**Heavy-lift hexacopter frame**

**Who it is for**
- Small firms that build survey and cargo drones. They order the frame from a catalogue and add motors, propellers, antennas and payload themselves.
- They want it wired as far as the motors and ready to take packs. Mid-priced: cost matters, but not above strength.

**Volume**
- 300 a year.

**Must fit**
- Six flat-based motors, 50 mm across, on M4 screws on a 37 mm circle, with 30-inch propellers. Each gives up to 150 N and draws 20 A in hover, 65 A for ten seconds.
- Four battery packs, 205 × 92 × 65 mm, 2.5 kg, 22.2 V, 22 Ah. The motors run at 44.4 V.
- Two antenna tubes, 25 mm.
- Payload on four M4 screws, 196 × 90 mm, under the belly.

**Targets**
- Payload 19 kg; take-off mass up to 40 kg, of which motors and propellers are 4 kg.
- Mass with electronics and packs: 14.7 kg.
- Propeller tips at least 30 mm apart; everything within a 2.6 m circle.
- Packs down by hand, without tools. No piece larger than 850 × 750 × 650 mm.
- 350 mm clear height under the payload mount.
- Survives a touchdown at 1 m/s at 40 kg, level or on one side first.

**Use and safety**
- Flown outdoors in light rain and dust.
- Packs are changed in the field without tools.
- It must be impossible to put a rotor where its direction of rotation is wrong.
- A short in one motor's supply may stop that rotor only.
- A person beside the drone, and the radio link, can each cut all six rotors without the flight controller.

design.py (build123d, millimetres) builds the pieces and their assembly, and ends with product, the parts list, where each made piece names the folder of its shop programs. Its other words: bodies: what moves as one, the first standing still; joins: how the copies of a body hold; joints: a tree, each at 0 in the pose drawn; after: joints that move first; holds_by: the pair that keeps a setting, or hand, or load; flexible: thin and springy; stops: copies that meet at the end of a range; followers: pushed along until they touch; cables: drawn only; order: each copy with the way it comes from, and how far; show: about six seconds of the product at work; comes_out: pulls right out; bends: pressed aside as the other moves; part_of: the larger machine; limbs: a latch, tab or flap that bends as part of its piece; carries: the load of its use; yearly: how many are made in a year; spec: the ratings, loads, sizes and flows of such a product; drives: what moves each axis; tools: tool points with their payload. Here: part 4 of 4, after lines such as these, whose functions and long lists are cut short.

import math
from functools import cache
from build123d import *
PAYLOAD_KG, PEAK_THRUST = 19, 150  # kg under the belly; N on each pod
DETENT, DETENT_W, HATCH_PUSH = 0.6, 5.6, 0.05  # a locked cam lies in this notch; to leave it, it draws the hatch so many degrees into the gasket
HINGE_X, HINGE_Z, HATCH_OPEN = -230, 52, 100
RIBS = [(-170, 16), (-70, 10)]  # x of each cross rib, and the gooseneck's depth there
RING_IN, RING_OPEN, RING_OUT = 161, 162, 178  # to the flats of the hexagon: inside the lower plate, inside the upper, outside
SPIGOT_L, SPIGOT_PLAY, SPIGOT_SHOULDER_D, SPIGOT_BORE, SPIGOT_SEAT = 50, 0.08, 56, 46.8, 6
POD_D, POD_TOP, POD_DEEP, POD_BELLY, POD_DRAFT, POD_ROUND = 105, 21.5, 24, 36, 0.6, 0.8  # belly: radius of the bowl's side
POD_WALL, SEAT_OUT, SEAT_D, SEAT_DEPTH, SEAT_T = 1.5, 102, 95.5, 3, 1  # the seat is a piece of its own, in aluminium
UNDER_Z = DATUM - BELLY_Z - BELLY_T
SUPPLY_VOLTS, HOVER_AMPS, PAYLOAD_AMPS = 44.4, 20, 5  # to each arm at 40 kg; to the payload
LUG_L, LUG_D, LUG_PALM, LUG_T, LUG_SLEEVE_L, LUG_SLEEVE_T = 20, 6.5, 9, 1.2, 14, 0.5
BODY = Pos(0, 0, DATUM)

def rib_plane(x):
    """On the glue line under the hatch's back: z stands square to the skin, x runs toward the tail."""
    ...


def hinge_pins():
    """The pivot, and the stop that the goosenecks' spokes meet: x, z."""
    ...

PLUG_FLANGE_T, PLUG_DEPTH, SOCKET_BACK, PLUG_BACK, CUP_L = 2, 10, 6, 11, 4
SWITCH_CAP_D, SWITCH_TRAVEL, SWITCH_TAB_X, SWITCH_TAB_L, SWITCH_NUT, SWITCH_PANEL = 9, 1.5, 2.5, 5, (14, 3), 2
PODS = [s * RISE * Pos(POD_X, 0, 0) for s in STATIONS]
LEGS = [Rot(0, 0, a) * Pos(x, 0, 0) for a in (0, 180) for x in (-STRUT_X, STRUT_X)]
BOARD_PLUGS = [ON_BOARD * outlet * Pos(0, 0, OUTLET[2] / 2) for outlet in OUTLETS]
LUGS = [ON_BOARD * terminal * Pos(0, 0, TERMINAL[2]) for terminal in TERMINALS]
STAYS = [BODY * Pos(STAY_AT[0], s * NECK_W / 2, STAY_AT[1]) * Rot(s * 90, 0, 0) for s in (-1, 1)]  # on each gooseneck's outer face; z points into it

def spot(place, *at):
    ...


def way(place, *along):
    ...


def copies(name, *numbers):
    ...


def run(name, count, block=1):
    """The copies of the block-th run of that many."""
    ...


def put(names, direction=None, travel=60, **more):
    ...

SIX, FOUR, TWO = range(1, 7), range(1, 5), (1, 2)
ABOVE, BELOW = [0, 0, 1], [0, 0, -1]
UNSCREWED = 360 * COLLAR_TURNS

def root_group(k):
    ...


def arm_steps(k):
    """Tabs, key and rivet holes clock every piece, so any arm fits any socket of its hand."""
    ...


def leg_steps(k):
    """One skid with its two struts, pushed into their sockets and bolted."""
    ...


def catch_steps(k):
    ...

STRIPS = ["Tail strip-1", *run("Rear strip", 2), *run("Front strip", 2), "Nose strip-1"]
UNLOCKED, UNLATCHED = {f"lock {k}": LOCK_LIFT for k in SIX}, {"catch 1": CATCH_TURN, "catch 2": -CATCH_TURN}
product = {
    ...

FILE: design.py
    "order": [
        put("Floor frame-1"), put(run("Wall bracket", 6), ABOVE, 20), put(run("Web rivet", 30), BELOW, 30),
        *[step for k in TWO for step in (
            {"group": f"beam {k}", "steps": [put(f"Cross beam-{k}"), put(run("Clinch nut", 10, k), ABOVE, 25), put(run("Deck post", 4, k), BELOW, 30)]},
            put(f"@beam {k}", BELOW, 20))],
        put(run("Frame rivet", 12), ABOVE, 15), put(run("Beam rivet", 4), BELOW, 30),
        *[step for k in SIX for step in (root_group(k), put(f"@root {k}", ABOVE, 60))], put(run("Tang rivet", 12) + run("Root rivet", 12), BELOW, 15),
        put(run("Corner post", 6), ABOVE, 20), put(run("Corner screw", 6), BELOW, 10),
        put("Support ring-1", ABOVE, 20), put(copies("Web rivet", *range(31, 65)) + run("Tang rivet", 12, 2) + run("Root rivet", 12, 2) + run("Corner screw", 6, 2), ABOVE, 15),
        {"group": "hinge", "steps": [
            put("Hinge bracket-1"), *[put(parts, way(STAYS[k - 1], 0, 0, -1), 15) for k in TWO for parts in (f"Stay insert-{k}", [f"Stay plunger-{k}", f"Stay ball-{k}"])]]},
        put("@hinge", [-1, 0, 0], 25), put(run("Hinge rivet", 2), BELOW, 15), put(run("Hinge rivet", 2, 2), ABOVE, 15),
        put(run("Lead grommet", 4), ABOVE, 10),
        {"group": "belly", "steps": [put("Lower shell-1"), put(STRIPS, ABOVE, 20), put("Payload grommet-1", ABOVE, 10),
                                     put(["Arming switch-1", "Arming button-1"], BELOW, 30), put("Switch nut-1", ABOVE, 25)]},
        put("@belly", BELOW, 60), put("Belly plate-1", BELOW, 10), put(run("Leg socket", 4), BELOW, 10),
        *[put([f"Leg washer-{4 * n + k}" for k in ks], path=[[0, 0, -5], way(leg, 10 * side, 0, 0), [0, 0, -60]]) for n, leg in enumerate(LEGS) for side, ks in ((-1, (1, 2)), (1, (3, 4)))],
        put(run("Leg screw", 16), BELOW, 60),
        put(run("Board post", 4), ABOVE, 90), put(run("Post screw", 4), BELOW, 10),
        {"group": "board", "steps": [put("Power board-1"), put(run("Board socket", 6) + run("Pack terminal", 8), ABOVE, 10)]},
        put("@board", ABOVE, 90), put(run("Lug guard", 2), ABOVE, 90), put(run("Board screw", 4), ABOVE, 90),
        *[put(f"Board plug-{k}", path=[way(BOARD_PLUGS[k - 1], PLUG_DEPTH + 2, 0, 0), [0, 0, 90]]) for k in SIX],
        *[step for n, lug in enumerate(LUGS, 1) for step in (
            {"group": f"lug {n}", "steps": [put(f"Pack lug-{n}"), put(f"Lug sleeve-{n}", way(lug, 1, 0, 0), LUG_SLEEVE_L)]}, put(f"@lug {n}", ABOVE, 90))],
        put(run("Terminal screw", 8), ABOVE, 90),
        put(["Damper pad-1", *run("Receiver pad", 2)], ABOVE, 20), put(["Flight controller-1", *run("Receiver", 2)], ABOVE, 20), put(run("Cable tie", 4), in_place="tied"),
        {"group": "deck", "steps": [put("Battery deck-1"), put(run("Pack fence", 8), ABOVE, 10)]}, put("@deck", ABOVE, 120), put(run("Deck screw", 4), ABOVE, 60),
        {"group": "top", "steps": [put("Upper shell-1"), put("Keeper-1", BELOW, 80)]}, put("@top", ABOVE, 110),
        *[step for k in TWO for step in (
            {"group": f"mast {k}", "steps": [put(f"Mast liner-{k}"), put(f"Mast grommet-{k}", BELOW, 10)]}, put(f"@mast {k}", ABOVE, 50))],
        put("Gasket-1", ABOVE, 30),
        *[step for k in TWO for step in leg_steps(k)],
        *[step for k in SIX for step in arm_steps(k)],
        put(copies("Battery pack", 2, 4), ABOVE, 110),
        put(run("Pack spacer", 2), ABOVE, 110), put("Battery pack-3", ABOVE, 110), put("Battery pack-1", ABOVE, 110),
        put(run("Battery strap", 4), in_place="threaded"), put(run("Pack plug", 4), ABOVE, 20),
        {"group": "yoke", "steps": [
            put("Hatch rib-1"), put(run("Gooseneck", 2), way(rib_plane(RIBS[0][0]).location, 0, 0, -1), 20), put("Hatch rib-2", way(rib_plane(RIBS[1][0]).location, 0, 0, 1), 20)]},
        put("@yoke", turn={"at": spot(BODY, HINGE_X, 0, HINGE_Z), "axis": [0, -1, 0], "angle": HATCH_OPEN}, path=[[40, 0, 18], [0, 0, 120]]),
        *[put(f"Hinge pin-{k}", path=[[0, 53, 0], [0, 0, HINGE_Z - 2 - z], [-RING_IN - x, 0, 0], [0, 0, 80]]) for k, (x, z) in zip(TWO, hinge_pins())],
        put(run("Hinge clip", 2), [-1, 0, 0], 10),
        # The hatch is bonded on the pinned yoke while it lies on 2 mm shims, which set the gasket's squeeze.
        {"group": "lid", "steps": [put("Hatch-1"), put("Hatch tongue-1", BELOW, 30), *[step for k in TWO for step in catch_steps(k)]]},
        put("@lid", path=[[-9, 0, 0], [0, 0, 60]]),
    ],
    "show": [
        {"move": {"button": SWITCH_TRAVEL, "hatch": -HATCH_PUSH}, "seconds": 0.2},
        {"move": {**UNLATCHED, **UNLOCKED}, "seconds": 0.5},
        {"move": {"hatch": HATCH_OPEN, **{f"collar {k}": UNSCREWED for k in SIX}}, "seconds": 1.5},
        {"move": {f"arm {k}": SPIGOT_L for k in SIX}, "seconds": 1},
        {"move": {f"arm {k}": 0 for k in SIX}, "seconds": 1},
        {"move": {"hatch": -HATCH_PUSH, **{f"collar {k}": 0 for k in SIX}}, "seconds": 1.5},
        {"move": dict.fromkeys([*UNLATCHED, *UNLOCKED], 0), "seconds": 0.5},
        {"move": {"button": 0, "hatch": 0}, "seconds": 0.2},
    ],
    # With 4 kg of motors and propellers, the mount's full 19 kg makes 40 kg at take-off, which the six rotors lift 2.3 times; 36 kg leaves 15 kg.
    "tools": [{"on": "Belly plate-1", "at": [0, 0, UNDER_Z], "payload_kg": PAYLOAD_KG}],
    "carries": [{"on": copies("Clinch nut", 9, 10, 19, 20), "newtons": 10 * PAYLOAD_KG}],
    "spec": {"grams": 14700, "volts": SUPPLY_VOLTS,
             "loads": [{"on": "Motor seat-1", "newtons": PEAK_THRUST, "way": way(PODS[0], 0, 0, 1), "at": spot(PODS[0], 0, 0, POD_TOP - SEAT_DEPTH)}]},
}
